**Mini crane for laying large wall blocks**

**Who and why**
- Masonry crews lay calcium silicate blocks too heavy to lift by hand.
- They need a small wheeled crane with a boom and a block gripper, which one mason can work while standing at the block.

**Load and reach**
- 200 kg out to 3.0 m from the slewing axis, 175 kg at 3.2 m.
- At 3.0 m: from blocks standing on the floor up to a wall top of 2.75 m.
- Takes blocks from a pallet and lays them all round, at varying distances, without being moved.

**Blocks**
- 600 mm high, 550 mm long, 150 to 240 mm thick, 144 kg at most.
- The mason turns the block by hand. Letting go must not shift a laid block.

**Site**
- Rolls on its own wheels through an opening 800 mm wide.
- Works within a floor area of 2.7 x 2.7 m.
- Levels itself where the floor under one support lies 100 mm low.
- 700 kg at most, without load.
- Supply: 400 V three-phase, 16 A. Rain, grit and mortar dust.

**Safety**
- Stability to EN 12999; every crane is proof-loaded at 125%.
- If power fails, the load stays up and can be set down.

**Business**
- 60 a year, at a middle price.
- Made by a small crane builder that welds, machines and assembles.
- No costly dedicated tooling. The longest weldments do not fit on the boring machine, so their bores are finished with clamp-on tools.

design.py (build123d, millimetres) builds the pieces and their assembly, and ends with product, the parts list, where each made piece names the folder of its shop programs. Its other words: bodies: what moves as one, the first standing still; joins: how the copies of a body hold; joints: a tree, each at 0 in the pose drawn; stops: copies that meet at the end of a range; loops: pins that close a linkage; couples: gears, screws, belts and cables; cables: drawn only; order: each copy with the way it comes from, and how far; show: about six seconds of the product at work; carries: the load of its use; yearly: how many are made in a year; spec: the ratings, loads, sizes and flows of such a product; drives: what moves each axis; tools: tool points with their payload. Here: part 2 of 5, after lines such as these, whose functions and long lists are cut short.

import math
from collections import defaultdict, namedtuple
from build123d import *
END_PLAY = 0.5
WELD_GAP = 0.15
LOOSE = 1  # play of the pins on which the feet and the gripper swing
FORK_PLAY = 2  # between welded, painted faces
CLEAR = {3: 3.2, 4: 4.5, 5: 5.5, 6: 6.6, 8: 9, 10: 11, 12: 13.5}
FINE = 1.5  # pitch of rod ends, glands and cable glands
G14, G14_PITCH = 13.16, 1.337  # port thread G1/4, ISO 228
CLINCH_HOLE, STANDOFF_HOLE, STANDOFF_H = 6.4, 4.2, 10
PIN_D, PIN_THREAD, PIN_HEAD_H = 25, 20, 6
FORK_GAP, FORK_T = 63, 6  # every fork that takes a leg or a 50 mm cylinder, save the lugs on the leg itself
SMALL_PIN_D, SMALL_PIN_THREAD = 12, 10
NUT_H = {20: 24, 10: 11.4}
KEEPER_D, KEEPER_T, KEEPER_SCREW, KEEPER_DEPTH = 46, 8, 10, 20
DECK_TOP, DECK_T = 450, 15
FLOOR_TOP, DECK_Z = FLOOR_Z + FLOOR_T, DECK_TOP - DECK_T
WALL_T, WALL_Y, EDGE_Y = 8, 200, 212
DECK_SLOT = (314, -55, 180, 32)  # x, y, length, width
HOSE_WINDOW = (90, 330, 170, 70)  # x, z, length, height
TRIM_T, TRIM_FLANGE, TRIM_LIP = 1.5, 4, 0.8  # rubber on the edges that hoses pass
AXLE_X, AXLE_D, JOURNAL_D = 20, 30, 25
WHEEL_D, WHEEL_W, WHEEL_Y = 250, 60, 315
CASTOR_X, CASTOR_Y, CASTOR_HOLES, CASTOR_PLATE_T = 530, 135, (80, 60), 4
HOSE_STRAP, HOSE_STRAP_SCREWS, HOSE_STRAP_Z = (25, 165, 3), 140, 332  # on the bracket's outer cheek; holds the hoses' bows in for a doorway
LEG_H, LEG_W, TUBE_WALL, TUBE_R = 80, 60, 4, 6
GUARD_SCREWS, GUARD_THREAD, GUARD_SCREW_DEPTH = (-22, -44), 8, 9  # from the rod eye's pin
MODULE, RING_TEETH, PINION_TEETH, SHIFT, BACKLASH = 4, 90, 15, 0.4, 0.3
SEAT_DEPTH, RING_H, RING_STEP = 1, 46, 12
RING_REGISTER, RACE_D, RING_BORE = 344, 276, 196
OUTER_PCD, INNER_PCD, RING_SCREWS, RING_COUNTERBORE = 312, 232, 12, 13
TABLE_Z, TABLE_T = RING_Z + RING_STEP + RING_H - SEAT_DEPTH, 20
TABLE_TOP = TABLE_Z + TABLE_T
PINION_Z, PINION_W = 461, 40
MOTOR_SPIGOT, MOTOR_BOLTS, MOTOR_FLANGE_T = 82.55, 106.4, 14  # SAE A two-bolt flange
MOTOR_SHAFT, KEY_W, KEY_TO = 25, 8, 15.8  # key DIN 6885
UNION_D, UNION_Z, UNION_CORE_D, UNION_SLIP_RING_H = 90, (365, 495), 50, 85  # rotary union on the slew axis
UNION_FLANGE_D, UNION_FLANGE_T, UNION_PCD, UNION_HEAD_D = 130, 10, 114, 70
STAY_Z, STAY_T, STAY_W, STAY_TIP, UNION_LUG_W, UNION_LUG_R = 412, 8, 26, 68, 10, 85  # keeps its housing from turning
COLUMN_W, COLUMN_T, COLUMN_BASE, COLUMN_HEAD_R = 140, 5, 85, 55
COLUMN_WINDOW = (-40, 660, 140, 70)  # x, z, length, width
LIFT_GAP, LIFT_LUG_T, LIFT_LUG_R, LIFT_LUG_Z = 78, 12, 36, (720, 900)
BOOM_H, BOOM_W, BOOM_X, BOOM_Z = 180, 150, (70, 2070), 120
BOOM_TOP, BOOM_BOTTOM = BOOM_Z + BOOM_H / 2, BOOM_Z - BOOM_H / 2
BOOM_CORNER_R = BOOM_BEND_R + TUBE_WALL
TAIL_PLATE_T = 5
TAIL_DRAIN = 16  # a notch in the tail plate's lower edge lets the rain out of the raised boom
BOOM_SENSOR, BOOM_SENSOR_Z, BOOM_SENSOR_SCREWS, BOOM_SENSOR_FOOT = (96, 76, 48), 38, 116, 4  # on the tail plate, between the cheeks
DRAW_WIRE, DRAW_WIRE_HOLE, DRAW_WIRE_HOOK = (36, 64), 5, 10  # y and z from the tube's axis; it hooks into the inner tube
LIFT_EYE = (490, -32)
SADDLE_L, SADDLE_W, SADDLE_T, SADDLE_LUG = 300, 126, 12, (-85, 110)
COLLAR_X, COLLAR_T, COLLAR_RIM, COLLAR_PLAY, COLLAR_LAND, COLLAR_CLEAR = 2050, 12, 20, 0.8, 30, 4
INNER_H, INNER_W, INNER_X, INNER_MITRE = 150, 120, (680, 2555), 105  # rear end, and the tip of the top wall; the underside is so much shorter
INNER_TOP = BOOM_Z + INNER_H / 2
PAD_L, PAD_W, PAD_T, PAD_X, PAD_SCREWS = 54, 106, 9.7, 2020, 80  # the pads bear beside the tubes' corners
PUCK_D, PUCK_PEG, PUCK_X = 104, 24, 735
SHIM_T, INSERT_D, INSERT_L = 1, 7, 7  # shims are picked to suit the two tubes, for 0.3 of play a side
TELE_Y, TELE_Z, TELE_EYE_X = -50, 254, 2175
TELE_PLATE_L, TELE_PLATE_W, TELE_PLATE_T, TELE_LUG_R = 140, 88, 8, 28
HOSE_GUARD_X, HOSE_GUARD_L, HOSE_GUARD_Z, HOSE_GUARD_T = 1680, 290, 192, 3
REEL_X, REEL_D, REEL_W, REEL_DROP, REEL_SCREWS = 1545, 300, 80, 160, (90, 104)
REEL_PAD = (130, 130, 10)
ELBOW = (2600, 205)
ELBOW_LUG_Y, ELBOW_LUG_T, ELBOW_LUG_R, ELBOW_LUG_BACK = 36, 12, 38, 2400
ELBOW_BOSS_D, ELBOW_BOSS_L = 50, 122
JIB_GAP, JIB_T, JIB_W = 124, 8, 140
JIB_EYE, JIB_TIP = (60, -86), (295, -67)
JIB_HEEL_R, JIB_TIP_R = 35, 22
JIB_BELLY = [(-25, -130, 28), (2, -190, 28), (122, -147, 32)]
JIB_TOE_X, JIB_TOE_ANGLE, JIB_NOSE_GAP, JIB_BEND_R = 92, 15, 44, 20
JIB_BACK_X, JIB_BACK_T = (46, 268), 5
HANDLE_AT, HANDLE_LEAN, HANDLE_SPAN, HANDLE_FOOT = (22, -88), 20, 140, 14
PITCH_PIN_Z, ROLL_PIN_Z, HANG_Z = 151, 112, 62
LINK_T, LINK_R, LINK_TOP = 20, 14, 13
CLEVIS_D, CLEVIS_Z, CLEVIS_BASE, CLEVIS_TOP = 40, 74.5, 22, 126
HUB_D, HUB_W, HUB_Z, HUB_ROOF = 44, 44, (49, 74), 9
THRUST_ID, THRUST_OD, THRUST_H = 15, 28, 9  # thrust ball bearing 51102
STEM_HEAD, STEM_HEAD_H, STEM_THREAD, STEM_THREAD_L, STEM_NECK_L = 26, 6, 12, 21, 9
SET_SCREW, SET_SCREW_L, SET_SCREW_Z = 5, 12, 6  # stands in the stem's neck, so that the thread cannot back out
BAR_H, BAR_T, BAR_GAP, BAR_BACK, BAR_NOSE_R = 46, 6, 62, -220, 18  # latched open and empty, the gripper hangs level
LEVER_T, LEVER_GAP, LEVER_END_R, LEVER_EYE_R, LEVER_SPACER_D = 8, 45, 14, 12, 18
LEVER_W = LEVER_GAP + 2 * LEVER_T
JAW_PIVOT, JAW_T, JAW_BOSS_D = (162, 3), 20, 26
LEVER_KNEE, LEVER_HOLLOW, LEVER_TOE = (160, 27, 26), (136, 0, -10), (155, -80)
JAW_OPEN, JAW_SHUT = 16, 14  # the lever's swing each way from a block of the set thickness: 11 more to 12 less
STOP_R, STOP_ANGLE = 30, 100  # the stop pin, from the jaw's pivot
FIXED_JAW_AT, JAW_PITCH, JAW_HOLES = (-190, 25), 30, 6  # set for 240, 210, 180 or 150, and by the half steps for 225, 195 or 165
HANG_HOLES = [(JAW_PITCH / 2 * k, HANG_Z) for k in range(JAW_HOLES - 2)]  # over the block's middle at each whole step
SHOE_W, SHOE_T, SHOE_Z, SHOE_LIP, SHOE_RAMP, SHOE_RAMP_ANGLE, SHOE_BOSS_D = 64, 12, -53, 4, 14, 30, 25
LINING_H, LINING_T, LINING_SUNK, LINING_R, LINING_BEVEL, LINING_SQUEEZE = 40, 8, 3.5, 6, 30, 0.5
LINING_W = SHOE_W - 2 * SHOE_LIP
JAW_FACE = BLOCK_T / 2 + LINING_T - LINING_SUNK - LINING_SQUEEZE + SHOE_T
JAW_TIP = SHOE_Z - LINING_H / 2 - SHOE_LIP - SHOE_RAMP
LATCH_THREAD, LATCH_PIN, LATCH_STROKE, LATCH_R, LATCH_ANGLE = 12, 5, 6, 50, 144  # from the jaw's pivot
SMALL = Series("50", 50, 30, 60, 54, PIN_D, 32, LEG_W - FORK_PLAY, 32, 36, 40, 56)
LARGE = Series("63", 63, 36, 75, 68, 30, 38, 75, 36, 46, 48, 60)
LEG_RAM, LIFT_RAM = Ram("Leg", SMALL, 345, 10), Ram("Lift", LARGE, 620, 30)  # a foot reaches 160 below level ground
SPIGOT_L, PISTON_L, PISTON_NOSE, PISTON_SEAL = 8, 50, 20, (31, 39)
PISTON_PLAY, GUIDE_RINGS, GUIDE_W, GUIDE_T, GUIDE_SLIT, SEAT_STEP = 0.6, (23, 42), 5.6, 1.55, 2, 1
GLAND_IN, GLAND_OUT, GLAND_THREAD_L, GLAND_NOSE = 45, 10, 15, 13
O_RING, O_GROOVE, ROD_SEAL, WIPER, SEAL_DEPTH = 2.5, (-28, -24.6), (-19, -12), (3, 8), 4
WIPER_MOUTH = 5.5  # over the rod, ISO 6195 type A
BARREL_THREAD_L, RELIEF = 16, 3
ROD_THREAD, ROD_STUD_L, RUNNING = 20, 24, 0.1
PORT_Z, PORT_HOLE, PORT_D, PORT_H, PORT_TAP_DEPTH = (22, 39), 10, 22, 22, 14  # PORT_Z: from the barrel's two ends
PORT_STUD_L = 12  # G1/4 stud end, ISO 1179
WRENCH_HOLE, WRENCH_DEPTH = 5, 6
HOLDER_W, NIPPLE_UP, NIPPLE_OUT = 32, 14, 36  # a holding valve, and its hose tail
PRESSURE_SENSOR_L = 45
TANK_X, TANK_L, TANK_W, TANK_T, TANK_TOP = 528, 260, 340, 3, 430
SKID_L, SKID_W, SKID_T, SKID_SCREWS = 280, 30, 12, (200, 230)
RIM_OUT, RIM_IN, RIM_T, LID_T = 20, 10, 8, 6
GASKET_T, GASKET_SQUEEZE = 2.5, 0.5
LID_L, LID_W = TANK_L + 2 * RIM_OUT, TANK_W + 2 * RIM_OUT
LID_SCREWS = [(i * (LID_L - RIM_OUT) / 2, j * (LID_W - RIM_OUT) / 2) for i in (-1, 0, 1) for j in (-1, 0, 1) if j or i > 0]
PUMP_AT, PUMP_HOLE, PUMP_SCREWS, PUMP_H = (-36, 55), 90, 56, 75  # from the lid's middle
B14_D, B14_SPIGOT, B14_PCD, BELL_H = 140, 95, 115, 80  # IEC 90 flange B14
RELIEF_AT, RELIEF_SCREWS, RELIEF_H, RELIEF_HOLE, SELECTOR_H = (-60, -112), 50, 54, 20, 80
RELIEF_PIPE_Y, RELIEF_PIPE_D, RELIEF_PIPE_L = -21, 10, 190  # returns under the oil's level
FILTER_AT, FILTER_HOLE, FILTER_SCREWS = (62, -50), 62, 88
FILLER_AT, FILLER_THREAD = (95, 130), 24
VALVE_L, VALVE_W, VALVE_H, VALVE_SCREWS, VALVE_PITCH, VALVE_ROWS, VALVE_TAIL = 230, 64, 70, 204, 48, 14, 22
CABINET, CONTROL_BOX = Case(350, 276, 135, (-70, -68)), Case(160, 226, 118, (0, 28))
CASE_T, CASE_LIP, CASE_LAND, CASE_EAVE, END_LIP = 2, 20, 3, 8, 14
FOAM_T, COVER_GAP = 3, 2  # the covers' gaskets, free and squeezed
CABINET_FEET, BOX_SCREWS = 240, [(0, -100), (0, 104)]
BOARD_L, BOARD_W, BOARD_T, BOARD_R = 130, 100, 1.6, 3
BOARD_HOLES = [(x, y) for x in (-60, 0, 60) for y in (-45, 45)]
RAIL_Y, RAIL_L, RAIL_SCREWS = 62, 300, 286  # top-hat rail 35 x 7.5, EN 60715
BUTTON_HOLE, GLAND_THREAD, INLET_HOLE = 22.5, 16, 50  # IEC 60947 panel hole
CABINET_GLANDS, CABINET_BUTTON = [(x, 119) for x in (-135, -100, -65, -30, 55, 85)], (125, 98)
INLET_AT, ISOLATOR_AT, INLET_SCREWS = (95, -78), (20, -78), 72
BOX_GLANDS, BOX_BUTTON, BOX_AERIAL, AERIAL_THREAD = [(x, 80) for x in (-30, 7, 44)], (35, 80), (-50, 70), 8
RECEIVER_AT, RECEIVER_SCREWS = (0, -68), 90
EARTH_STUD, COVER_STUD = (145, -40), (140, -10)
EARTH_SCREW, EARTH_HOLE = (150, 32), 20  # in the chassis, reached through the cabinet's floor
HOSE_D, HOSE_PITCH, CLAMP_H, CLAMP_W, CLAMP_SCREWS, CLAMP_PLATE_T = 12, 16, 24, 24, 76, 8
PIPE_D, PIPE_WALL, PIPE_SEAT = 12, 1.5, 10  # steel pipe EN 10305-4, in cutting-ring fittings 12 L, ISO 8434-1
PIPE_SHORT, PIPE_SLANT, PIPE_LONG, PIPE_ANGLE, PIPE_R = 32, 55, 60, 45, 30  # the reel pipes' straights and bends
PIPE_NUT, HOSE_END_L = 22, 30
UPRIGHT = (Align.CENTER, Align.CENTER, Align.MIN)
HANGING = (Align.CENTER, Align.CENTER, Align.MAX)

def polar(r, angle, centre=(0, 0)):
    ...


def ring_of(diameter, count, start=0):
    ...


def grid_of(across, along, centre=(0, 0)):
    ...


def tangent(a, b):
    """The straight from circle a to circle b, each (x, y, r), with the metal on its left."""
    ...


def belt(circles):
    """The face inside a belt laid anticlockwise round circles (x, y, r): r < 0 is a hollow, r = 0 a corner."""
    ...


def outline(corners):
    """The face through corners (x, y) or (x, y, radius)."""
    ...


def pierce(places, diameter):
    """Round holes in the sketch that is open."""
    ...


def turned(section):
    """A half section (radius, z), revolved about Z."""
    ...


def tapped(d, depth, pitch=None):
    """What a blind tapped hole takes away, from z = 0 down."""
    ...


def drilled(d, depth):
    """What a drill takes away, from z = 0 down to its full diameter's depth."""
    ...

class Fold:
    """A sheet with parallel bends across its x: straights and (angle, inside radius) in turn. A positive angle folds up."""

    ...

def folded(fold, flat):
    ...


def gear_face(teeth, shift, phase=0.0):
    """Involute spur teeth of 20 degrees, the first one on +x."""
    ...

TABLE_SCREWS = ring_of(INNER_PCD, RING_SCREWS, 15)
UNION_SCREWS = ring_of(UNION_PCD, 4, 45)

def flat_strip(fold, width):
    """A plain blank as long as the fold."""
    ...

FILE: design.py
def make_tail_plate():
    with BuildPart() as part:
        with BuildSketch():
            RectangleRounded(BOOM_W - TUBE_WALL, BOOM_H - TUBE_WALL, BOOM_CORNER_R - TUBE_WALL / 2)
            pierce([DRAW_WIRE], 2 * DRAW_WIRE_HOLE)
            pierce([(0, -(BOOM_H - TUBE_WALL) / 2)], TAIL_DRAIN)
            pierce(grid_of(BOOM_SENSOR_SCREWS, 0, (0, BOOM_SENSOR_Z)), 5)
        extrude(amount=TAIL_PLATE_T)
    return part.part


def make_lift_saddle():
    with BuildPart() as part:
        with BuildSketch():
            RectangleRounded(SADDLE_L, SADDLE_W, 25)
        extrude(amount=SADDLE_T)
    return part.part


def make_lift_head_lug():
    top = BOOM_BOTTOM - SADDLE_T - LIFT_EYE[1]
    with BuildPart() as part:
        with BuildSketch():
            add(belt([(0, 0, LIFT_LUG_R), (SADDLE_LUG[1], top, 0), (SADDLE_LUG[0], top, 0)]))
            pierce([(0, 0)], LARGE.pin)
        extrude(amount=LIFT_LUG_T)
    return part.part


def make_collar():
    """Stiffens the mouth. The extension cylinder hangs on its two pins, clear of the notch."""
    notch, height = SMALL.outer / 2 + COLLAR_CLEAR, TELE_Z - BOOM_Z
    side, top = BOOM_W / 2 + COLLAR_RIM, BOOM_H / 2 + COLLAR_RIM
    with BuildPart() as part:
        with BuildSketch():
            add(outline([(-side, -top, 20), (side, -top, 20), (side, top, 20), (TELE_Y + notch + 11, top, 8), (TELE_Y + notch + 11, height, 4), (-side, height, 4)]))
            RectangleRounded(BOOM_W + 2 * COLLAR_PLAY, BOOM_H + 2 * COLLAR_PLAY, BOOM_CORNER_R, mode=Mode.SUBTRACT)
            with GridLocations(BOOM_W + 2 * WELD_GAP + COLLAR_RIM / 2, BOOM_H / 2, 2, 2):  # lands that centre it, dressed to the tube
                Rectangle(COLLAR_RIM / 2, COLLAR_LAND)
            pierce([(TELE_Y, height)], 2 * notch)
        extrude(amount=COLLAR_T)
    return part.part


def make_tele_plate():
    with BuildPart() as part:
        with BuildSketch():
            RectangleRounded(TELE_PLATE_L, TELE_PLATE_W, 10)
        extrude(amount=TELE_PLATE_T)
    return part.part


def make_tele_lug(tube_top):
    low = tube_top + TELE_PLATE_T - TELE_Z
    with BuildPart() as part:
        with BuildSketch():
            add(belt([(-35, low, 0), (TELE_PLATE_L - 55, low, 0), (0, 0, TELE_LUG_R)]))
            pierce([(0, 0)], PIN_D)
        extrude(amount=FORK_T)
    return part.part


HOSE_GUARD = Fold(HOSE_GUARD_T, [44, 65, 26], [(90, 5), (90, 5)])


def make_hose_guard():
    return folded(HOSE_GUARD, flat_strip(HOSE_GUARD, HOSE_GUARD_L))


def make_reel_pad():
    with BuildPart() as part:
        with BuildSketch():
            RectangleRounded(*REEL_PAD[:2], 10)
            pierce(grid_of(*REEL_SCREWS), 8)
        extrude(amount=REEL_PAD[2])
    return part.part


PIPE_TANGENT = PIPE_R * math.tan(math.radians(PIPE_ANGLE / 2))
PIPE_KNEE = (PIPE_SHORT + PIPE_TANGENT, 0)
PIPE_HEEL = polar(PIPE_SLANT + 2 * PIPE_TANGENT, PIPE_ANGLE, PIPE_KNEE)
PIPE_TIP = (PIPE_HEEL[0] + PIPE_TANGENT + PIPE_LONG, PIPE_HEEL[1])


def make_reel_pipe():
    """Cranks down from the jib cylinder's holding valve, so that the hose which the reel pulls taut runs under the collar."""
    with BuildPart() as part:
        with BuildLine(Plane.XZ):
            FilletPolyline((0, 0), PIPE_KNEE, PIPE_HEEL, PIPE_TIP, radius=PIPE_R)
        with BuildSketch(Plane.YZ):
            Circle(PIPE_D / 2)
            Circle(PIPE_D / 2 - PIPE_WALL, mode=Mode.SUBTRACT)
        sweep()
    return part.part


def make_clamp_plate():
    """Weld plate under a hose clamp, DIN 3015."""
    with BuildPart() as part:
        with BuildSketch():
            RectangleRounded(CLAMP_W + 6, CLAMP_SCREWS + 16, 4)
            pierce(grid_of(0, CLAMP_SCREWS), 6)
        extrude(amount=CLAMP_PLATE_T)
    return part.part


def make_mouth_pad():
    with BuildPart() as part:
        Box(PAD_L, PAD_W, PAD_T, align=HANGING)
        with Locations(*grid_of(0, PAD_SCREWS)):
            Hole(INSERT_D / 2)
    return part.part


def make_mouth_shim():
    with BuildPart() as part:
        with BuildSketch():
            RectangleRounded(PAD_L, PAD_W, 3)
            pierce(grid_of(0, PAD_SCREWS), CLEAR[6])
        extrude(amount=SHIM_T)
    return part.part


def make_tail_shim():
    with BuildPart() as part:
        with BuildSketch():
            Circle(PUCK_D / 2)
            Circle((PUCK_PEG + END_PLAY) / 2, mode=Mode.SUBTRACT)
        extrude(amount=SHIM_T)
    return part.part


PEG_L = SHIM_T + TUBE_WALL
PUCK_SECTION = [(0, -PEG_L - 1), (PUCK_PEG / 2 - 1, -PEG_L - 1), (PUCK_PEG / 2 - 0.1, -PEG_L), (PUCK_PEG / 2 - 0.1, 0), (PUCK_D / 2, 0), (PUCK_D / 2, PAD_T - 2), (PUCK_D / 2 - 2, PAD_T), (0, PAD_T)]


def make_tail_pad():
    return turned(PUCK_SECTION)


def make_elbow_lug():
    top, tip = INNER_TOP - ELBOW[1], INNER_X[1] - ELBOW[0]
    with BuildPart() as part:
        with BuildSketch():
            add(belt([(ELBOW_LUG_BACK - ELBOW[0], top, 0), (tip + 2, top, 0), (0, 0, ELBOW_LUG_R), (ELBOW_LUG_BACK - ELBOW[0], top + 10, 0)]))
            pierce([(0, 0)], ELBOW_BOSS_D)
        extrude(amount=ELBOW_LUG_T)
    return part.part


# ================================================================ Jib
TOE, TOE_R = math.radians(JIB_TOE_ANGLE), JIB_BEND_R + JIB_T / 2
TOE_RUN = ((JIB_GAP - JIB_NOSE_GAP) / 2 - 2 * TOE_R * (1 - math.cos(TOE))) / math.sin(TOE)
NOSE_START = JIB_TOE_X + 2 * TOE_R * math.sin(TOE) + TOE_RUN * math.cos(TOE)
HANDLE_SCREWS = [polar(side * HANDLE_SPAN / 2, 90 - HANDLE_LEAN, HANDLE_AT) for side in (1, -1)]
JIB_TOP = tangent((*JIB_TIP, JIB_TIP_R), (0, 0, JIB_HEEL_R))[::-1]
JIB_SLOPE = math.degrees(math.atan2(JIB_TOP[0][1] - JIB_TOP[1][1], JIB_TOP[1][0] - JIB_TOP[0][0]))


def jib_fold(side):
    """The cheeks toe in toward the tip; side is 1 on the left of the boom, -1 on its right."""
    return Fold(JIB_T, [JIB_TOE_X + 60, TOE_RUN, 80], [(side * JIB_TOE_ANGLE, JIB_BEND_R), (-side * JIB_TOE_ANGLE, JIB_BEND_R)], -60)


def flat_jib_cheek():
    tip = (jib_fold(1).starts[2] + JIB_TIP[0] - NOSE_START, JIB_TIP[1])
    with BuildSketch() as sketch:
        add(belt([(0, 0, JIB_HEEL_R), *JIB_BELLY, (*tip, JIB_TIP_R)]))
        pierce([(0, 0), JIB_EYE], PIN_D)
        pierce([tip], SMALL_PIN_D)
        pierce(HANDLE_SCREWS, 6)
    return sketch.sketch


def make_jib_cheek(side):
    return folded(jib_fold(side), flat_jib_cheek())


def make_jib_back():
    knee = TOE_R * math.tan(TOE / 2)
    stations = [(JIB_BACK_X[0], JIB_GAP), (JIB_TOE_X + knee - 2, JIB_GAP), (NOSE_START - knee - 2, JIB_NOSE_GAP), (JIB_BACK_X[1], JIB_NOSE_GAP)]
    edge = [((x - JIB_BACK_X[0]) / math.cos(math.radians(JIB_SLOPE)), gap / 2 - WELD_GAP) for x, gap in stations]
    with BuildPart() as part:
        with BuildSketch():
            add(outline([(x, -y) for x, y in edge] + edge[::-1]))
        extrude(amount=JIB_BACK_T)
    return part.part


# ================================================================ Gimbal and gripper
LINK_W, LINK_DROP = JIB_NOSE_GAP - FORK_PLAY, PITCH_PIN_Z - ROLL_PIN_Z
CLEVIS_SLOT = LINK_T + END_PLAY


def flat_cross_link():
    with BuildSketch() as sketch:
        add(belt([(0, -LINK_DROP, LINK_R), (LINK_W / 2 - 3, 3 - LINK_TOP, 3), (LINK_W / 2 - 3, LINK_TOP - 3, 3), (3 - LINK_W / 2, LINK_TOP - 3, 3), (3 - LINK_W / 2, 3 - LINK_TOP, 3)]))
        pierce([(0, -LINK_DROP)], SMALL_PIN_D + LOOSE)
    return sketch.sketch


def make_cross_link():
    with BuildPart() as part:
        extrude(flat_cross_link(), LINK_T)
        with Locations((0, 0, LINK_T / 2)):
            Cylinder((SMALL_PIN_D + LOOSE) / 2, 2 * LINK_W, rotation=(0, 90, 0), mode=Mode.SUBTRACT)
    return part.part


CLEVIS_H = CLEVIS_TOP - CLEVIS_Z
CLEVIS_SECTION = [(STEM_THREAD / 2, 0), (CLEVIS_D / 2 - 2, 0), (CLEVIS_D / 2, 2), (CLEVIS_D / 2, CLEVIS_H - 4), (CLEVIS_D / 2 - 4, CLEVIS_H), (STEM_THREAD / 2, CLEVIS_H)]


def make_clevis():
    with BuildPart() as part:
        add(turned(CLEVIS_SECTION))
        with Locations((0, 0, CLEVIS_BASE)):
            Box(CLEVIS_SLOT, 2 * CLEVIS_D, CLEVIS_H, align=UPRIGHT, mode=Mode.SUBTRACT)
        with Locations((0, 0, ROLL_PIN_Z - CLEVIS_Z)):
            Cylinder(SMALL_PIN_D / 2, 2 * CLEVIS_D, rotation=(0, 90, 0), mode=Mode.SUBTRACT)
        with Locations(Pos(0, 0, SET_SCREW_Z) * Rot(0, 90, 0)):
            Cylinder(SET_SCREW / 2, CLEVIS_D, align=UPRIGHT, mode=Mode.SUBTRACT)
    return part.part


THRUST_Z = HUB_Z[1] - HUB_ROOF - THRUST_H
STEM_SHANK, STEM_R, STEM_NECK = CLEVIS_Z - THRUST_Z, (THRUST_ID - 0.04) / 2, STEM_THREAD / 2 - 1.2
STEM_SECTION = [
    (0, -STEM_HEAD_H), (STEM_HEAD / 2 - 1, -STEM_HEAD_H), (STEM_HEAD / 2, 1 - STEM_HEAD_H), (STEM_HEAD / 2, 0), (STEM_R, 0), (STEM_R, STEM_SHANK),
    (STEM_NECK, STEM_SHANK), (STEM_NECK, STEM_SHANK + STEM_NECK_L), (STEM_THREAD / 2, STEM_SHANK + STEM_NECK_L),
    (STEM_THREAD / 2, STEM_SHANK + STEM_THREAD_L - 1.2), (STEM_NECK, STEM_SHANK + STEM_THREAD_L), (0, STEM_SHANK + STEM_THREAD_L),
]
STEM_WRENCH, STEM_WRENCH_HOLE = grid_of(18, 0), 3


def make_swivel_stem():
    with BuildPart() as part:
        add(turned(STEM_SECTION))
        with Locations(*[Pos(x, y, -STEM_HEAD_H) * Rot(180, 0, 0) for x, y in STEM_WRENCH]):
            add(drilled(STEM_WRENCH_HOLE, STEM_HEAD_H / 2), mode=Mode.SUBTRACT)
    return part.part


TRUNNION_R = (SMALL_PIN_D - LOOSE) / 2
HUB_HALF = [(HUB_D / 2, HUB_W / 2 - 1), (HUB_D / 2 - 1, HUB_W / 2), (TRUNNION_R, HUB_W / 2), (TRUNNION_R, LEVER_W / 2 - 1), (TRUNNION_R - 0.5, LEVER_W / 2 - 0.5), (0, LEVER_W / 2 - 0.5)]
HUB_SECTION = [(r, -z) for r, z in reversed(HUB_HALF)] + HUB_HALF
HUB_FLATS, HUB_POCKET, HUB_BORE = [z - HANG_Z for z in HUB_Z], THRUST_OD + 0.2, THRUST_ID + 0.1


def make_swivel_hub():
    """A crosshead, with its trunnions on Z and the stem along Y. It rocks in the lever, so an opening jaw does not push the laid block."""
    with BuildPart() as part:
        add(turned(HUB_SECTION))
        with Locations((0, sum(HUB_FLATS) / 2, 0)):
            Box(2 * HUB_D, HUB_Z[1] - HUB_Z[0], 2 * LEVER_W, mode=Mode.INTERSECT)
        with Locations(Pos(0, HUB_FLATS[0], 0) * Rot(90, 0, 0)):
            CounterBoreHole(HUB_BORE / 2, HUB_POCKET / 2, HUB_Z[1] - HUB_Z[0] - HUB_ROOF)
    return part.part


SHOE_PIN = (JAW_FACE + SHOE_BOSS_D / 2, SHOE_Z)
STOP_AT, LATCH_AT = polar(STOP_R, STOP_ANGLE, JAW_PIVOT), polar(LATCH_R, LATCH_ANGLE, JAW_PIVOT)
LATCH_HOLE = LATCH_PIN + 1


def make_jaw_lever():
    """One cheek of a bell crank: the load hangs on its long arm and presses the short one on the block with 2.8 times its weight.

    The stop pin's slot ends its swing both ways. The plunger rides on its face all the way, and drops in when the jaw is open."""
    with BuildPart() as part:
        with BuildSketch():
            add(belt([(*HANG_HOLES[0], LEVER_END_R), LEVER_HOLLOW, (*SHOE_PIN, LEVER_EYE_R), (*LEVER_TOE, LEVER_EYE_R), LEVER_KNEE, (*HANG_HOLES[-1], LEVER_END_R)]))
            pierce([*HANG_HOLES, JAW_PIVOT, SHOE_PIN, LEVER_TOE], SMALL_PIN_D)
            pierce([polar(LATCH_R, LATCH_ANGLE - JAW_OPEN, JAW_PIVOT)], LATCH_HOLE)
            with BuildLine(mode=Mode.PRIVATE) as swing:
                CenterArc(JAW_PIVOT, STOP_R, STOP_ANGLE - JAW_OPEN, JAW_OPEN + JAW_SHUT)
            SlotArc(swing.edge(), SMALL_PIN_D + END_PLAY, mode=Mode.SUBTRACT)
        extrude(amount=LEVER_T)
    return part.part


JAW_PIN_HOLES = [(FIXED_JAW_AT[0] + JAW_PITCH * k, FIXED_JAW_AT[1]) for k in range(JAW_HOLES)]
FIXED_JAW_PINS = JAW_PIN_HOLES[0], JAW_PIN_HOLES[2]
JAW_HALF_STEPS = [(x + JAW_PITCH / 2, z) for x, z in JAW_PIN_HOLES[:-1]]


def make_fixed_jaw():
    front = FIXED_JAW_PINS[1][0] + 23
    with BuildPart() as part:
        with BuildSketch():
            add(outline([(front, BAR_H + 2, 10), (BAR_BACK, BAR_H + 2, 10), (BAR_BACK, 2, 10), (-JAW_FACE - 48, 2, 15), (-JAW_FACE - 18, JAW_TIP, 8), (-JAW_FACE, JAW_TIP), (-JAW_FACE, 2, 10), (front, 2, 10)]))
            pierce(FIXED_JAW_PINS, JAW_BOSS_D)
        extrude(amount=JAW_T)
    return part.part


def make_gripper_bar():
    """Lies on the block; its nose drops beside it to the jaw's pivot."""
    inner, outer, low = JAW_PIVOT[0] - BAR_NOSE_R, JAW_PIVOT[0] + BAR_NOSE_R, JAW_PIVOT[1] - BAR_NOSE_R
    with BuildPart() as part:
        with BuildSketch():
            add(outline([(BAR_BACK, 0, 10), (inner, 0, 4), (inner, low, 10), (outer, low, 16), (outer, BAR_H, 16), (BAR_BACK, BAR_H, 10)]))
            pierce([JAW_PIVOT, STOP_AT, *JAW_PIN_HOLES, *JAW_HALF_STEPS], SMALL_PIN_D)
            pierce([LATCH_AT], LATCH_THREAD)
        extrude(amount=BAR_T)
    return part.part


SHOE_ENDS = JAW_TIP - SHOE_Z, LINING_H / 2 + SHOE_LIP
SHOE_RAMP_DEPTH = SHOE_RAMP * math.tan(math.radians(SHOE_RAMP_ANGLE))
POCKET = (LINING_H + 0.4, LINING_W + 0.4, LINING_R + 0.2)


def make_jaw_shoe():
    """Lies on its back, with x upward. The ramp leads the block in, and the pocket's lower lip carries the lining."""
    low, high = SHOE_ENDS
    with BuildPart() as part:
        with BuildSketch(Plane.XZ):
            add(outline([(low, 0), (high, 0), (high, SHOE_T), (low + SHOE_RAMP, SHOE_T), (low, SHOE_T - SHOE_RAMP_DEPTH)]))
        extrude(amount=SHOE_W / 2, both=True)
        with BuildSketch(Plane.XY.offset(SHOE_T)):
            RectangleRounded(*POCKET)
        extrude(amount=-LINING_SUNK, mode=Mode.SUBTRACT)
    return part.part


def make_jaw_lining():
    with BuildPart() as part:
        with BuildSketch(Plane.XY.offset(LINING_SUNK)) as rim:
            RectangleRounded(LINING_H, LINING_W, LINING_R)
        extrude(rim.sketch, -LINING_SUNK)
        extrude(rim.sketch, LINING_T - LINING_SUNK, taper=LINING_BEVEL)
    return part.part


# ================================================================ Cylinders
def barrel_length(ram):
    return SPIGOT_L + PISTON_L + ram.stroke + GLAND_IN


def rod_length(ram):
    return ram.stroke + GLAND_IN + GLAND_OUT + ram.bare


def shut_length(ram):
    """From pin to pin."""
    return ram.series.base + SPIGOT_L + PISTON_L + rod_length(ram) + ram.series.reach


def port_seats(ram):
    """On the barrel, z outward and x toward its bottom: both ports, and on the lift cylinder a pressure sensor's opposite each."""
    ports = [(turn, z) for turn in ((0, 180) if ram is LIFT_RAM else (0,)) for z in (PORT_Z[0], barrel_length(ram) - PORT_Z[1])]
    return [Rot(0, 0, turn) * Pos(ram.series.outer / 2, 0, z) * Rot(0, 90, 0) for turn, z in ports]


def gland_seat(s):
    """The bored land behind the barrel's thread, from its mouth at z = 0."""
    r, start, end = (s.bore + SEAT_STEP) / 2, -BARREL_THREAD_L - RELIEF, GLAND_NOSE - GLAND_IN - 0.5
    return [((s.thread - FINE) / 2, start), (r, start - 2), (r, end), (s.bore / 2, end - 1)]


def barrel_section(ram):
    s, end = ram.series, barrel_length(ram)
    bore, outer, major, low = s.bore / 2, s.outer / 2, s.thread / 2, end - BARREL_THREAD_L
    return [(bore, 0), (outer, 0), (outer, end), (major, end), (major, low), (major + 0.2, low), (major + 0.2, low - RELIEF), *[(r, end + z) for r, z in gland_seat(s)]]


def make_barrel(ram):
    with BuildPart() as part:
        add(turned(barrel_section(ram)))
        with Locations(*port_seats(ram)):
            Hole(PORT_HOLE / 2, 10)
    return part.part


def bottom_section(s):
    """The pin crosses at z = 0. The bevel at the spigot takes the weld."""
    r, spigot = s.outer / 2, s.bore / 2 - WELD_GAP
    return [(0, -r), (r, -r, r - 8), (r, s.base - 3), (r - 3, s.base), (spigot, s.base), (spigot, s.base + SPIGOT_L - 1), (spigot - 1, s.base + SPIGOT_L), (0, s.base + SPIGOT_L)]


def make_cylinder_bottom(s):
    with BuildPart() as part:
        add(turned(bottom_section(s)))
        Cylinder(s.seat / 2, 2 * s.outer, rotation=(90, 0, 0), mode=Mode.SUBTRACT)
    return part.part


def grooved(r, floor, span):
    """The corners of a square groove, met on the way from span[0] to span[1]."""
    return [(r, span[0]), (floor, span[0]), (floor, span[1]), (r, span[1])]


def gland_section(s):
    """The flange seats on the barrel at z = 0."""
    bore, land, major, nose = (s.rod + RUNNING) / 2, (s.bore + SEAT_STEP - RUNNING) / 2, s.thread / 2, s.bore / 2 - 4
    seal, mouth, step = s.rod / 2 + SEAL_DEPTH, (s.rod + WIPER_MOUTH) / 2, GLAND_NOSE - GLAND_IN
    return [
        (bore + 1, -GLAND_IN), (nose, -GLAND_IN), (nose, step), (land - 1, step), (land, step + 1), *grooved(land, (s.bore + SEAT_STEP) / 2 - 0.8 * O_RING, O_GROOVE),
        (land, -GLAND_THREAD_L), (major, major - land - GLAND_THREAD_L), (major, -RELIEF), (major - 1.2, -RELIEF), (major - 1.2, 0),
        (s.outer / 2, 0), (s.outer / 2, GLAND_OUT - 1), (s.outer / 2 - 1, GLAND_OUT), (mouth, GLAND_OUT),
        (mouth, WIPER[1]), (seal, WIPER[1]), (seal, WIPER[0]), (bore, WIPER[0]), *grooved(bore, seal, ROD_SEAL[::-1]), (bore, 1 - GLAND_IN),
    ]


def wrench_holes(s):
    return grid_of(s.outer - 12, 0)


def make_gland(s):
    with BuildPart() as part:
        add(turned(gland_section(s)))
        with Locations(*[(x, y, GLAND_OUT) for x, y in wrench_holes(s)]):
            add(drilled(WRENCH_HOLE, WRENCH_DEPTH), mode=Mode.SUBTRACT)
    return part.part


def piston_section(s):
    land, nose = (s.bore - PISTON_PLAY) / 2, s.bore / 2 - 6
    rear, front = [grooved(land, s.bore / 2 - GUIDE_T, (z, z + GUIDE_W)) for z in GUIDE_RINGS]
    return [(0, 0), (nose - 1, 0), (nose, 1), (nose, PISTON_NOSE), (land - 1, PISTON_NOSE), (land, PISTON_NOSE + 1),
            *rear, *grooved(land, s.bore / 2 - SEAL_DEPTH, PISTON_SEAL), *front, (land, PISTON_L - 1), (land - 1, PISTON_L), (0, PISTON_L)]


def make_piston(s):
    with BuildPart() as part:
        add(turned(piston_section(s)))
        with Locations((0, 0, PISTON_L)):
            add(tapped(ROD_THREAD, ROD_STUD_L + 2.5, FINE), mode=Mode.SUBTRACT)
    return part.part


def rod_section(ram):
    """From the piston's shoulder at z = 0."""
    r, major, neck = ram.series.rod / 2, ROD_THREAD / 2, ROD_THREAD / 2 - 1.2
    stud = [(0, -ROD_STUD_L), (neck, -ROD_STUD_L), (major, 1.2 - ROD_STUD_L), (major, -RELIEF), (neck, -RELIEF), (neck, 0), (r - 1, 0), (r, 3)]
    return stud + [(x, rod_length(ram) - z) for x, z in reversed(stud)]


def make_rod(ram):
    return turned(rod_section(ram))


def make_rod_eye(s):
    """The pin stands on Z, and the rod comes in from -X."""
    with BuildPart() as part:
        with BuildSketch():
            add(belt([(0, 0, s.eye_r), (4 - s.reach, s.eye_r - 4, 4), (4 - s.reach, 4 - s.eye_r, 4)]))
            pierce([(0, 0)], s.seat)
        extrude(amount=s.eye_t / 2, both=True)
        with Locations(Pos(-s.reach, 0, 0) * Rot(0, -90, 0)):
            add(tapped(ROD_THREAD, ROD_STUD_L + 2.5, FINE), mode=Mode.SUBTRACT)
        if s is SMALL:
            with Locations(*[Pos(x, s.eye_r, 0) * Rot(-90, 0, 0) for x in GUARD_SCREWS]):
                add(tapped(GUARD_THREAD, GUARD_SCREW_DEPTH + 1), mode=Mode.SUBTRACT)
    return part.part


PORT_BORE, PORT_SPIGOT = 5, (PORT_HOLE - WELD_GAP) / 2
PORT_SECTION = [(PORT_BORE / 2, -3), (PORT_SPIGOT, -3), (PORT_SPIGOT, 0), (PORT_D / 2, 0), (PORT_D / 2, PORT_H - 0.5), (PORT_D / 2 - 0.5, PORT_H), (PORT_BORE / 2, PORT_H)]


def make_port_boss():
    with BuildPart() as part:
        add(turned(PORT_SECTION))
        with Locations((0, 0, PORT_H)):
            add(tapped(G14, PORT_TAP_DEPTH, G14_PITCH), mode=Mode.SUBTRACT)
    return part.part


# ================================================================ Tank
TANK_BOTTOM, TANK_BEND_R, TANK_LAND = FLOOR_TOP + SKID_T, 5, 4
TANK_SHELL_W = TANK_W - 2 * TANK_LAND
TANK_SIDE = TANK_TOP - TANK_BOTTOM - TANK_T - TANK_BEND_R
TANK_SHELL = Fold(TANK_T, [TANK_SIDE, TANK_SHELL_W - 2 * (TANK_T + TANK_BEND_R), TANK_SIDE], [(90, TANK_BEND_R)] * 2)


def flat_tank_shell():
    with BuildSketch() as sketch:
        add(flat_strip(TANK_SHELL, TANK_L - 2 * TANK_T))
        pierce([(TANK_SHELL.length / 2, 0)], PORT_HOLE)
    return sketch.sketch


def make_tank_shell():
    return folded(TANK_SHELL, flat_tank_shell())


def make_tank_end():
    low = TANK_BOTTOM - TANK_LAND
    with BuildPart() as part:
        with BuildSketch():
            add(outline([(-TANK_W / 2, low, 10), (TANK_W / 2, low, 10), (TANK_W / 2, TANK_TOP), (-TANK_W / 2, TANK_TOP)]))
        extrude(amount=TANK_T)
    return part.part


def make_tank_skid():
    with BuildPart() as part:
        with BuildSketch():
            RectangleRounded(SKID_W, SKID_L, 5)
            pierce(grid_of(0, SKID_SCREWS[1]), 8)
        extrude(amount=SKID_T)
    return part.part


def tank_frame(thickness, hole):
    with BuildPart() as part:
        with BuildSketch():
            RectangleRounded(LID_L, LID_W, 10)
            RectangleRounded(TANK_L - 2 * RIM_IN, TANK_W - 2 * RIM_IN, 10, mode=Mode.SUBTRACT)
            pierce(LID_SCREWS, hole)
        extrude(amount=thickness)
    return part.part


def make_tank_rim():
    return tank_frame(RIM_T, 6)


def make_tank_gasket():
    return tank_frame(GASKET_T, CLEAR[6])


B14_SCREWS = ring_of(B14_PCD, 4, 45)


def make_tank_lid():
    with BuildPart() as part:
        with BuildSketch():
            RectangleRounded(LID_L, LID_W, 10)
            pierce(LID_SCREWS, CLEAR[6])
            pierce([PUMP_AT], PUMP_HOLE)
            pierce([(PUMP_AT[0] + x, PUMP_AT[1] + y) for x, y in B14_SCREWS], CLEAR[8])
            pierce([RELIEF_AT], RELIEF_HOLE)
            pierce([(RELIEF_AT[0], RELIEF_AT[1] + RELIEF_PIPE_Y)], RELIEF_PIPE_D + 1)
            pierce([FILTER_AT], FILTER_HOLE)
            pierce([FILLER_AT], FILLER_THREAD)
            pierce(grid_of(RELIEF_SCREWS, 0, RELIEF_AT) + grid_of(FILTER_SCREWS, 0, FILTER_AT), 6)
        extrude(amount=LID_T)
    return part.part


# ================================================================ Electrical boxes
def case_fold(case):
    """Lip, side, back, side, lip."""
    corner = 2 * CASE_T
    side, lip = case.d - 2 * corner, CASE_LIP - corner
    return Fold(CASE_T, [lip, side, case.w - 2 * corner, side, lip], [(90, CASE_T)] * 4)


def cover_screws(case):
    return grid_of(case.w - CASE_LIP - 4, case.h - 60)


def board_screws(case):
    """The board lies in the cabinet and stands on end in the control box."""
    return [(case.board[0] + x, case.board[1] + y) if case is CABINET else (case.board[0] - y, case.board[1] + x) for x, y in BOARD_HOLES]

def flat_case(case):
    fold = case_fold(case)
    on_back = lambda places: [(fold.length / 2 + x, y) for x, y in places]
    with BuildSketch() as sketch:
        add(flat_strip(fold, case.h))
        inset = cover_screws(case)[-1][0] - (case.w / 2 - CASE_LIP)
        pierce(grid_of(fold.length - 2 * inset, case.h - 60, (fold.length / 2, 0)), CLINCH_HOLE)
        pierce(on_back(board_screws(case)), STANDOFF_HOLE)
        if case is CABINET:
            pierce(on_back(grid_of(RAIL_SCREWS, 0, (0, RAIL_Y))), CLINCH_HOLE)
            pierce(on_back([EARTH_STUD]), 5)
        else:
            pierce(on_back(BOX_SCREWS), CLEAR[6])
            pierce(on_back(grid_of(RECEIVER_SCREWS, 0, RECEIVER_AT)), STANDOFF_HOLE)
    return sketch.sketch


def make_case_shell(case):
    return folded(case_fold(case), flat_case(case))


def case_end(case, holes):
    """Top or bottom: x across, y from the back wall."""
    with BuildPart() as part:
        with BuildSketch():
            with Locations((0, (case.d + CASE_EAVE) / 2)):
                RectangleRounded(case.w + 2 * CASE_LAND, case.d + CASE_EAVE, 4)
            for places, diameter in holes:
                pierce(places, diameter)
        extrude(amount=CASE_T)
    return part.part


def make_cabinet_roof():
    return case_end(CABINET, [(CABINET_GLANDS, GLAND_THREAD + 0.3), ([CABINET_BUTTON], BUTTON_HOLE)])


def make_cabinet_floor():
    return case_end(CABINET, [(grid_of(CABINET_FEET, 0, (0, CABINET.d / 2)), CLINCH_HOLE), ([EARTH_SCREW], EARTH_HOLE)])


def make_control_box_roof():
    return case_end(CONTROL_BOX, [([BOX_BUTTON], BUTTON_HOLE), ([BOX_AERIAL], AERIAL_THREAD + 0.3)])


def make_control_box_floor():
    return case_end(CONTROL_BOX, [(BOX_GLANDS, GLAND_THREAD + 0.3)])


def make_case_lip(case):
    """Carries the gasket along roof and floor."""
    with BuildPart() as part:
        with BuildSketch():
            Rectangle(case.w - 2 * (CASE_LIP + WELD_GAP), END_LIP)
        extrude(amount=CASE_T)
    return part.part


def make_case_gasket(case):
    with BuildPart() as part:
        with BuildSketch():
            RectangleRounded(case.w - 4 * CASE_T, case.h - 2, 3)
            RectangleRounded(case.w - 2 * CASE_LIP, case.h - 2 * END_LIP, 3, mode=Mode.SUBTRACT)
            pierce(cover_screws(case), CLEAR[5])
        extrude(amount=FOAM_T)
    return part.part


def make_case_cover(case):
    with BuildPart() as part:
        with BuildSketch():
            RectangleRounded(case.w, case.h - 1, 3)
            pierce(cover_screws(case), CLEAR[5])
            if case is CABINET:
                pierce([INLET_AT, ISOLATOR_AT], INLET_HOLE)
                pierce(grid_of(0, INLET_SCREWS, INLET_AT) + grid_of(0, INLET_SCREWS, ISOLATOR_AT), CLINCH_HOLE)
                pierce([COVER_STUD], 5)
        extrude(amount=CASE_T)
    return part.part


def make_valve_driver_board():
    with BuildPart() as part:
        with BuildSketch():
            RectangleRounded(BOARD_L, BOARD_W, BOARD_R)
            pierce(BOARD_HOLES, CLEAR[3])
        extrude(amount=BOARD_T)
    return part.part


# ================================================================ Bought parts
def hexagon(across_flats, z, height, mode=Mode.ADD):
    """A hexagon prism on the part that is open."""
    with BuildSketch(Plane.XY.offset(z)) as sketch:
        RegularPolygon(across_flats / 2, 6, major_radius=False)
    extrude(sketch.sketch, height, dir=(0, 0, 1), mode=mode)


def make_screw(standard, d, length):
    heads = {"ISO4762": {3: 5.5, 4: 7, 5: 8.5, 6: 10, 8: 13, 12: 18}, "ISO7380": {3: 5.7, 5: 9.5, 6: 10.5, 8: 14}, "ISO10642": {10: 22.4}}
    r, head, key = d / 2, heads[standard][d] / 2, {3: 2, 4: 3, 5: 3, 6: 4, 8: 5, 10: 6, 12: 10}[d]
    top = {"ISO4762": d, "ISO7380": 0.55 * d, "ISO10642": 0}[standard]
    crown = {
        "ISO4762": [(r, 0), (head, 0), (head, 0.9 * d), (head - 0.1 * d, d)],
        "ISO7380": [(r, 0), (head, 0), (head, 0.08 * d), (0.75 * head, 0.38 * d), (0.42 * head, top)],
        "ISO10642": [(r, r - head), (head, 0)],
    }[standard]
    with BuildPart() as part:
        add(turned([(0, -length), (r - 0.4, -length), (r, 0.4 - length), *crown, (0, top)]))
        hexagon(key, top - 0.4 * d, d, Mode.SUBTRACT)
    return part.part


def make_lock_nut(d):
    flats, body = {20: (30, 18), 10: (16, 8.4)}[d]
    with BuildPart() as part:
        hexagon(flats, 0, body)
        with Locations((0, 0, body)):
            Cone(0.47 * flats, 0.4 * flats, NUT_H[d] - body, align=UPRIGHT)
        Hole(d / 2, 2 * NUT_H[d])
    return part.part


def make_clinch_nut():
    return turned([(2.5, -0.9), (CLINCH_HOLE / 2, -0.9), (CLINCH_HOLE / 2, 0), (4.35, 0), (4.35, 2), (2.5, 2)])


def make_standoff():
    return turned([(1.5, 0), (STANDOFF_HOLE / 2, 0), (STANDOFF_HOLE / 2, STANDOFF_H), (1.5, STANDOFF_H)])


def make_cable_gland():
    with BuildPart() as part:
        add(turned([(0, -8), (8, -8), (8, 0), (7.6, 0), (7.6, 5.5), (10.6, 5.5), (10.6, 19), (7.6, 25), (0, 25)]))
        hexagon(19, 0, 3.5)
        Hole(5, 40)
    return part.part


def make_gland_nut():
    with BuildPart() as part:
        hexagon(22, 0, 5)
        Hole(GLAND_THREAD / 2, 10)
    return part.part


def make_grease_nipple():
    with BuildPart() as part:
        add(turned([(0, -5.5), (3, -5.5), (3, 3), (2, 6), (3.2, 8), (2, 10.5), (0, 10.5)]))
        hexagon(7, 0, 3)
    return part.part


def make_o_ring(s):
    with BuildPart() as part:
        Torus((s.bore + SEAT_STEP) / 2 - 0.3 * O_RING, O_RING / 2)
    return part.part


def make_rod_seal(s):
    """A U-ring; its lip is drawn a little into the rod."""
    heel, lip, low, high = s.rod / 2 + SEAL_DEPTH, s.rod / 2, ROD_SEAL[0] + 0.3, ROD_SEAL[1] - 0.3
    return turned([(heel, high), (heel, low), (heel - 1.3, low), ((heel + lip) / 2, (low + high) / 2), (lip + 1.2, low), (lip - 0.55, low + 0.6), (lip + 0.2, high)])


def make_wiper(s):
    """Its body lies in the groove, and its lip stands out through the gland's mouth."""
    r, heel, neck, low, high = s.rod / 2, s.rod / 2 + SEAL_DEPTH, (s.rod + WIPER_MOUTH) / 2 - 0.2, WIPER[0] + 0.1, WIPER[1] - 0.1
    return turned([(r + 0.8, low), (heel, low), (heel, high), (neck, high), (neck, GLAND_OUT - 0.5), (r + 0.3, GLAND_OUT + 1), (r - 0.3, GLAND_OUT + 1), (r - 0.3, GLAND_OUT), (r + 0.8, high)])


def make_piston_seal(s):
    heel, (low, high) = s.bore / 2 - SEAL_DEPTH, PISTON_SEAL
    return turned([(heel, low + 0.3), (s.bore / 2 - 0.5, low + 0.3), (s.bore / 2 + 0.45, low + 3), (s.bore / 2 + 0.45, high - 3), (s.bore / 2 - 0.5, high - 0.3), (heel, high - 0.3)])


def make_guide_ring(s):
    with BuildPart() as part:
        with BuildSketch(Plane.XY.offset(0.1)):
            Circle(s.bore / 2 - 0.04)
            Circle(s.bore / 2 - GUIDE_T, mode=Mode.SUBTRACT)
            Rectangle(GUIDE_SLIT, s.bore, align=(Align.CENTER, Align.MIN), mode=Mode.SUBTRACT)
        extrude(amount=GUIDE_W - 0.2)
    return part.part


def hose_tail(at, length):
    """A crimped hose end along the z of at, on the part that is open."""
    with Locations(at):
        Cylinder(6, length, align=UPRIGHT)
        with Locations((0, 0, length)):
            Cylinder(8.5, 14, align=HANGING)


def make_pressure_sensor():
    with BuildPart() as part:
        add(turned([(0, -PORT_STUD_L), (G14 / 2, -PORT_STUD_L), (G14 / 2, 0), (9.5, 0), (9.5, PRESSURE_SENSOR_L - 10), (6, PRESSURE_SENSOR_L - 10), (6, PRESSURE_SENSOR_L), (0, PRESSURE_SENSOR_L)]))
        hexagon(19, 0, 8)
    return part.part


def make_drain_plug():
    with BuildPart() as part:
        add(turned([(0, -PORT_STUD_L), (G14 / 2, -PORT_STUD_L), (G14 / 2, 0), (9.5, 0), (9.5, 5), (0, 5)]))
        hexagon(6, 0, 5, Mode.SUBTRACT)
    return part.part


TRIMS = {"Deck slot trim": (*DECK_SLOT[2:], DECK_T), "Side window trim": (*HOSE_WINDOW[2:], WALL_T), "Column window trim": (*COLUMN_WINDOW[2:], COLUMN_T)}


def make_trim(name):
    """Lines a slot in a plate whose outer face is z = 0."""
    length, width, plate = TRIMS[name]
    with BuildPart() as part:
        for over, low, high in ((TRIM_FLANGE, 0, TRIM_T), (0, -plate, 0), (TRIM_LIP, -plate - TRIM_T, -plate)):
            with BuildSketch(Plane.XY.offset(low)):
                SlotOverall(length + 2 * over, width + 2 * over)
                SlotOverall(length - 2 * TRIM_T, width - 2 * TRIM_T, mode=Mode.SUBTRACT)
            extrude(amount=high - low)
    return part.part


def make_insert():
    return turned([(3, -INSERT_L), (INSERT_D / 2, -INSERT_L), (INSERT_D / 2, 0), (3, 0)])


def make_set_screw():
    r = SET_SCREW / 2
    with BuildPart() as part:
        add(turned([(0, -SET_SCREW_L), (r - 0.6, -SET_SCREW_L), (r, 0.6 - SET_SCREW_L), (r, 0), (0, 0)]))
        hexagon(2.5, -4.7, 5, Mode.SUBTRACT)
    return part.part


def make_holding_valve():
    with BuildPart() as part:
        Cylinder(G14 / 2, PORT_STUD_L, align=HANGING)
        Box(HOLDER_W, HOLDER_W, 2 * NIPPLE_UP - 2, align=UPRIGHT)
        hexagon(19, 2 * NIPPLE_UP - 2, 4)
        hexagon(5, 2 * NIPPLE_UP - 2, 4, Mode.SUBTRACT)  # release screw, for lowering without power
        hose_tail(Pos(0, 0, NIPPLE_UP) * Rot(0, 90, 0), NIPPLE_OUT)
        with Locations(Pos(NIPPLE_OUT, 0, NIPPLE_UP) * Rot(0, 90, 0)):  # the tail takes a hose or a pipe
            Cylinder(PIPE_D / 2, PIPE_SEAT, align=HANGING, mode=Mode.SUBTRACT)
    return part.part


def make_hose_end():
    """Its nut and cutting ring grip a pipe that ends at z = 0."""
    with BuildPart() as part:
        hexagon(PIPE_NUT, -PIPE_SEAT, 2 * PIPE_SEAT)
        hose_tail(Location(), HOSE_END_L)
        Cylinder(PIPE_D / 2, PIPE_SEAT, align=HANGING, mode=Mode.SUBTRACT)
    return part.part


HOSE_LANES, CLAMP_UP = [HOSE_PITCH * (k - 1.5) for k in range(4)], CLAMP_PLATE_T + CLAMP_H / 2


def make_hose_clamp():
    with BuildPart() as part:
        with BuildSketch():
            RectangleRounded(CLAMP_W, CLAMP_SCREWS + 14, 4)
            pierce(grid_of(0, CLAMP_SCREWS), CLEAR[6])
        extrude(amount=CLAMP_H)
        with Locations(*[(0, y, CLAMP_H / 2) for y in HOSE_LANES]):
            Cylinder(HOSE_D / 2 + 0.1, CLAMP_W, rotation=(0, 90, 0), mode=Mode.SUBTRACT)
    return part.part


def make_hose_strap():
    """Its lower hole stretches over the screw's head, to let the hoses in behind it."""
    with BuildPart() as part:
        with BuildSketch():
            RectangleRounded(*HOSE_STRAP[:2], 12)
            pierce(grid_of(0, HOSE_STRAP_SCREWS), CLEAR[6])
        extrude(amount=HOSE_STRAP[2])
    return part.part


def make_earth_stud():
    return turned([(0, 0), (2.5, 0), (2.5, 12), (0, 12)])


def make_earth_nut():
    with BuildPart() as part:
        hexagon(8, 0, 4.7)
        Hole(2.5, 10)
    return part.part


def make_ring_outer(phase):
    with BuildPart() as part:
        Cylinder(RING_REGISTER / 2, RING_H, align=UPRIGHT)
        extrude(Pos(0, 0, 7) * gear_face(RING_TEETH, -SHIFT, phase), RING_H - 7, dir=(0, 0, 1))
        Hole(RACE_D / 2, 2 * RING_H)
        with Locations(*[(x, y, RING_H) for x, y in ring_of(OUTER_PCD, RING_SCREWS)]):
            CounterBoreHole(CLEAR[12] / 2, 10, RING_COUNTERBORE)
    return part.part


def make_ring_inner():
    with BuildPart() as part:
        Cylinder((RACE_D - 0.1) / 2, RING_H, align=UPRIGHT)
        Hole(RING_BORE / 2, 2 * RING_H)
        with Locations(*TABLE_SCREWS):
            Hole(CLEAR[12] / 2, 2 * RING_H)
        with Locations((RING_BORE / 2, 0, RING_H / 2)):  # grease nipple, reached through the hatch
            Cylinder(3.5, 22, rotation=(0, 90, 0))
    return part.part


SLEW_MOTOR_H, SLEW_PORT_Z, SLEW_PORTS = 140, 112, grid_of(0, 36, (-42, 0))


def make_slew_motor():
    """The flange's face is z = 0, and the ports look toward -x."""
    with BuildPart() as part:
        with BuildSketch():
            add(belt([(0, MOTOR_BOLTS / 2, 13), (0, 0, 48), (0, -MOTOR_BOLTS / 2, 13), (0, 0, 48)]))
            pierce(grid_of(0, MOTOR_BOLTS), CLEAR[12])
        extrude(amount=MOTOR_FLANGE_T)
        add(turned([(0, -6), (MOTOR_SPIGOT / 2 - 0.03, -6), (MOTOR_SPIGOT / 2 - 0.03, 0), (42, 14), (42, 60), (39, 60), (39, 66), (42, 66), (42, SLEW_MOTOR_H - 6), (36, SLEW_MOTOR_H), (0, SLEW_MOTOR_H)]))
        with Locations((-25, 0, SLEW_PORT_Z)):
            Box(40, 64, 36)
        for x, y in SLEW_PORTS:
            hose_tail(Pos(x, y, SLEW_PORT_Z) * Rot(0, -90, 0), VALVE_TAIL)
        with Locations((0, 0, 60)):
            Cylinder(16, 70, align=HANGING, mode=Mode.SUBTRACT)
    return part.part


def make_slew_shaft():
    low, shoulder = PINION_Z - TABLE_TOP + END_PLAY, PINION_Z + PINION_W - TABLE_TOP
    with BuildPart() as part:
        add(turned([(0, low), (MOTOR_SHAFT / 2 - 0.01, low), (MOTOR_SHAFT / 2 - 0.01, shoulder), (15.97, shoulder), (15.97, 59.9), (0, 59.9)]))
        with Locations((0, 0, low + 4)):
            Box(KEY_TO - 0.3, KEY_W - 0.02, 32, align=(Align.MIN, Align.CENTER, Align.MIN))
        with Locations(Pos(0, 0, low) * Rot(180, 0, 0)):
            add(tapped(KEEPER_SCREW, KEEPER_DEPTH), mode=Mode.SUBTRACT)
    return part.part


UNION_TOP, UNION_BOTTOM = TABLE_Z + SEAT_DEPTH, UNION_Z[0] - UNION_SLIP_RING_H
UNION_INLETS = [(UNION_D / 2 + VALVE_TAIL, y, UNION_Z[0] + 22) for y in (-12, 12)]
UNION_OUTLETS = [(x, 8, TABLE_TOP + VALVE_TAIL) for x in (-13, 13)]
UNION_GLANDS = (UNION_D / 2 + 14, 0, UNION_Z[0] - 12), (0, -18, TABLE_TOP + 14)  # on the housing and on the spindle


def make_union_housing():
    """Oil goes in halfway up, the slip ring is at the bottom. It hangs on the spindle by its own bearings."""
    low, high = UNION_Z
    with BuildPart() as part:
        add(turned([(0, UNION_BOTTOM), (UNION_D / 2 - 3, UNION_BOTTOM, 5), (UNION_D / 2 - 3, low), (UNION_D / 2, low), (UNION_D / 2, high), (UNION_CORE_D / 2 + 0.03, high),
                    (UNION_CORE_D / 2 + 0.03, low), (UNION_CORE_D / 2 + 6, low), (UNION_CORE_D / 2 + 6, low - 10.2), (0, low - 10.2)]))
        with Locations((-UNION_LUG_R, 0, STAY_Z + STAY_T / 2)):
            Box(UNION_LUG_R - UNION_D / 2 + 2, UNION_LUG_W, 2 * STAY_T, align=(Align.MIN, Align.CENTER, Align.CENTER))
        for inlet in UNION_INLETS:
            hose_tail(Pos(*inlet) * Rot(0, 90, 0) * Pos(0, 0, -VALVE_TAIL - 5), VALVE_TAIL + 5)
        with Locations(Pos(*UNION_GLANDS[0]) * Rot(0, 90, 0)):
            Cylinder(9, 20, align=HANGING)
    return part.part


def make_union_spindle():
    low, r, under = UNION_Z[0] - 0.05, UNION_CORE_D / 2, UNION_TOP - UNION_FLANGE_T
    with BuildPart() as part:
        add(turned([(0, low - 10), (r + 5, low - 10), (r + 5, low), (r, low), (r, under), (UNION_FLANGE_D / 2, under), (UNION_FLANGE_D / 2, UNION_TOP),
                    (UNION_HEAD_D / 2, UNION_TOP), (UNION_HEAD_D / 2, TABLE_TOP), (0, TABLE_TOP)]))
        with Locations(*[(x, y, UNION_TOP) for x, y in UNION_SCREWS]):
            Hole(CLEAR[6] / 2, UNION_FLANGE_T)
        for x, y, _ in UNION_OUTLETS:
            hose_tail(Pos(x, y, TABLE_TOP), VALVE_TAIL)
        with Locations(UNION_GLANDS[1]):
            Cylinder(9, 20, align=HANGING)
    return part.part


def make_wheel():
    r, b = WHEEL_D / 2, JOURNAL_D / 2
    half = [(b, 0), (26, 0), (30, 22), (80, 22), (90, 3), (r - 30, 0), (r, 0, 16)]
    return turned(half + [(c[0], WHEEL_W - c[1], *c[2:]) for c in reversed(half)])


def make_castor_plate():
    with BuildPart() as part:
        with BuildSketch():
            RectangleRounded(105, 85, 10)
            pierce(grid_of(*CASTOR_HOLES), CLEAR[8])
        extrude(amount=-CASTOR_PLATE_T)
        Cylinder(34, 14, align=HANGING)
        Cylinder(9.97, 24, align=HANGING)
    return part.part


def make_castor_fork():
    with BuildPart() as part:
        with BuildSketch(Plane.XZ):
            add(belt([(-35, -90, 14), (34, -24, 0), (34, -14.1, 0), (-34, -14.1, 0)]))
        extrude(amount=24, both=True)
        with Locations((0, 0, -26)):
            Box(200, 40, 100, align=HANGING, mode=Mode.SUBTRACT)
        Cylinder(10, 30, align=HANGING, mode=Mode.SUBTRACT)
        with Locations(Pos(-35, 0, -90) * Rot(90, 0, 0)):
            Cylinder(50, 34)
            Cylinder(7, 56)
        with BuildSketch(Plane.XZ):  # pedal of the brake, which locks wheel and swivel
            add(outline([(-30, -20), (-85, -20), (-112, -34), (-110, -38), (-84, -25), (-30, -25)]))
        extrude(amount=18, both=True)
    return part.part


def make_thrust_washer(on_shaft):
    """Half of the thrust bearing; the balls go with the shaft washer."""
    if on_shaft:
        return turned([(THRUST_ID / 2, 0), (THRUST_OD / 2 - 0.1, 0), (THRUST_OD / 2 - 0.1, 3), (12.5, 3), (12.5, 6), (9, 6), (9, 3), (THRUST_ID / 2, 3)])
    return turned([(THRUST_ID / 2 + 0.5, 6), (THRUST_OD / 2, 6), (THRUST_OD / 2, THRUST_H), (THRUST_ID / 2 + 0.5, THRUST_H)])


def make_latch_body():
    with BuildPart() as part:
        Cylinder(LATCH_THREAD / 2, BAR_T, align=HANGING)
        hexagon(14, 0, 16)
        Hole(LATCH_PIN / 2 + 0.03, 30)
    return part.part


def make_latch_bolt():
    knob = 16 + LATCH_STROKE
    return turned([(0, -BAR_T), (LATCH_PIN / 2, -BAR_T), (LATCH_PIN / 2, knob), (7, knob), (7, knob + 6), (11, knob + 10), (11, knob + 15, 3), (0, knob + 15)])


def make_handle():
    with BuildPart() as part:
        with BuildSketch(Plane.YZ):
            add(outline([(-HANDLE_SPAN / 2 - 10, 0), (HANDLE_SPAN / 2 + 10, 0), (HANDLE_SPAN / 2 + 10, 50, 28), (-HANDLE_SPAN / 2 - 10, 50, 28)]))
            add(outline([(-HANDLE_SPAN / 2 + 10, -1), (HANDLE_SPAN / 2 - 10, -1), (HANDLE_SPAN / 2 - 10, 34, 14), (-HANDLE_SPAN / 2 + 10, 34, 14)]), mode=Mode.SUBTRACT)
        extrude(amount=11, both=True)
        with Locations(*[(x, y, 50) for x, y in grid_of(0, HANDLE_SPAN)]):
            CounterBoreHole(CLEAR[6] / 2, 5.5, 50 - HANDLE_FOOT, 60)
    return part.part


REEL_INLETS = [(-30, -REEL_W / 2 - 14, -REEL_DROP + z) for z in (-12, 12)]
REEL_OUTLETS = [(135, y, -42) for y in (-12, 12)]
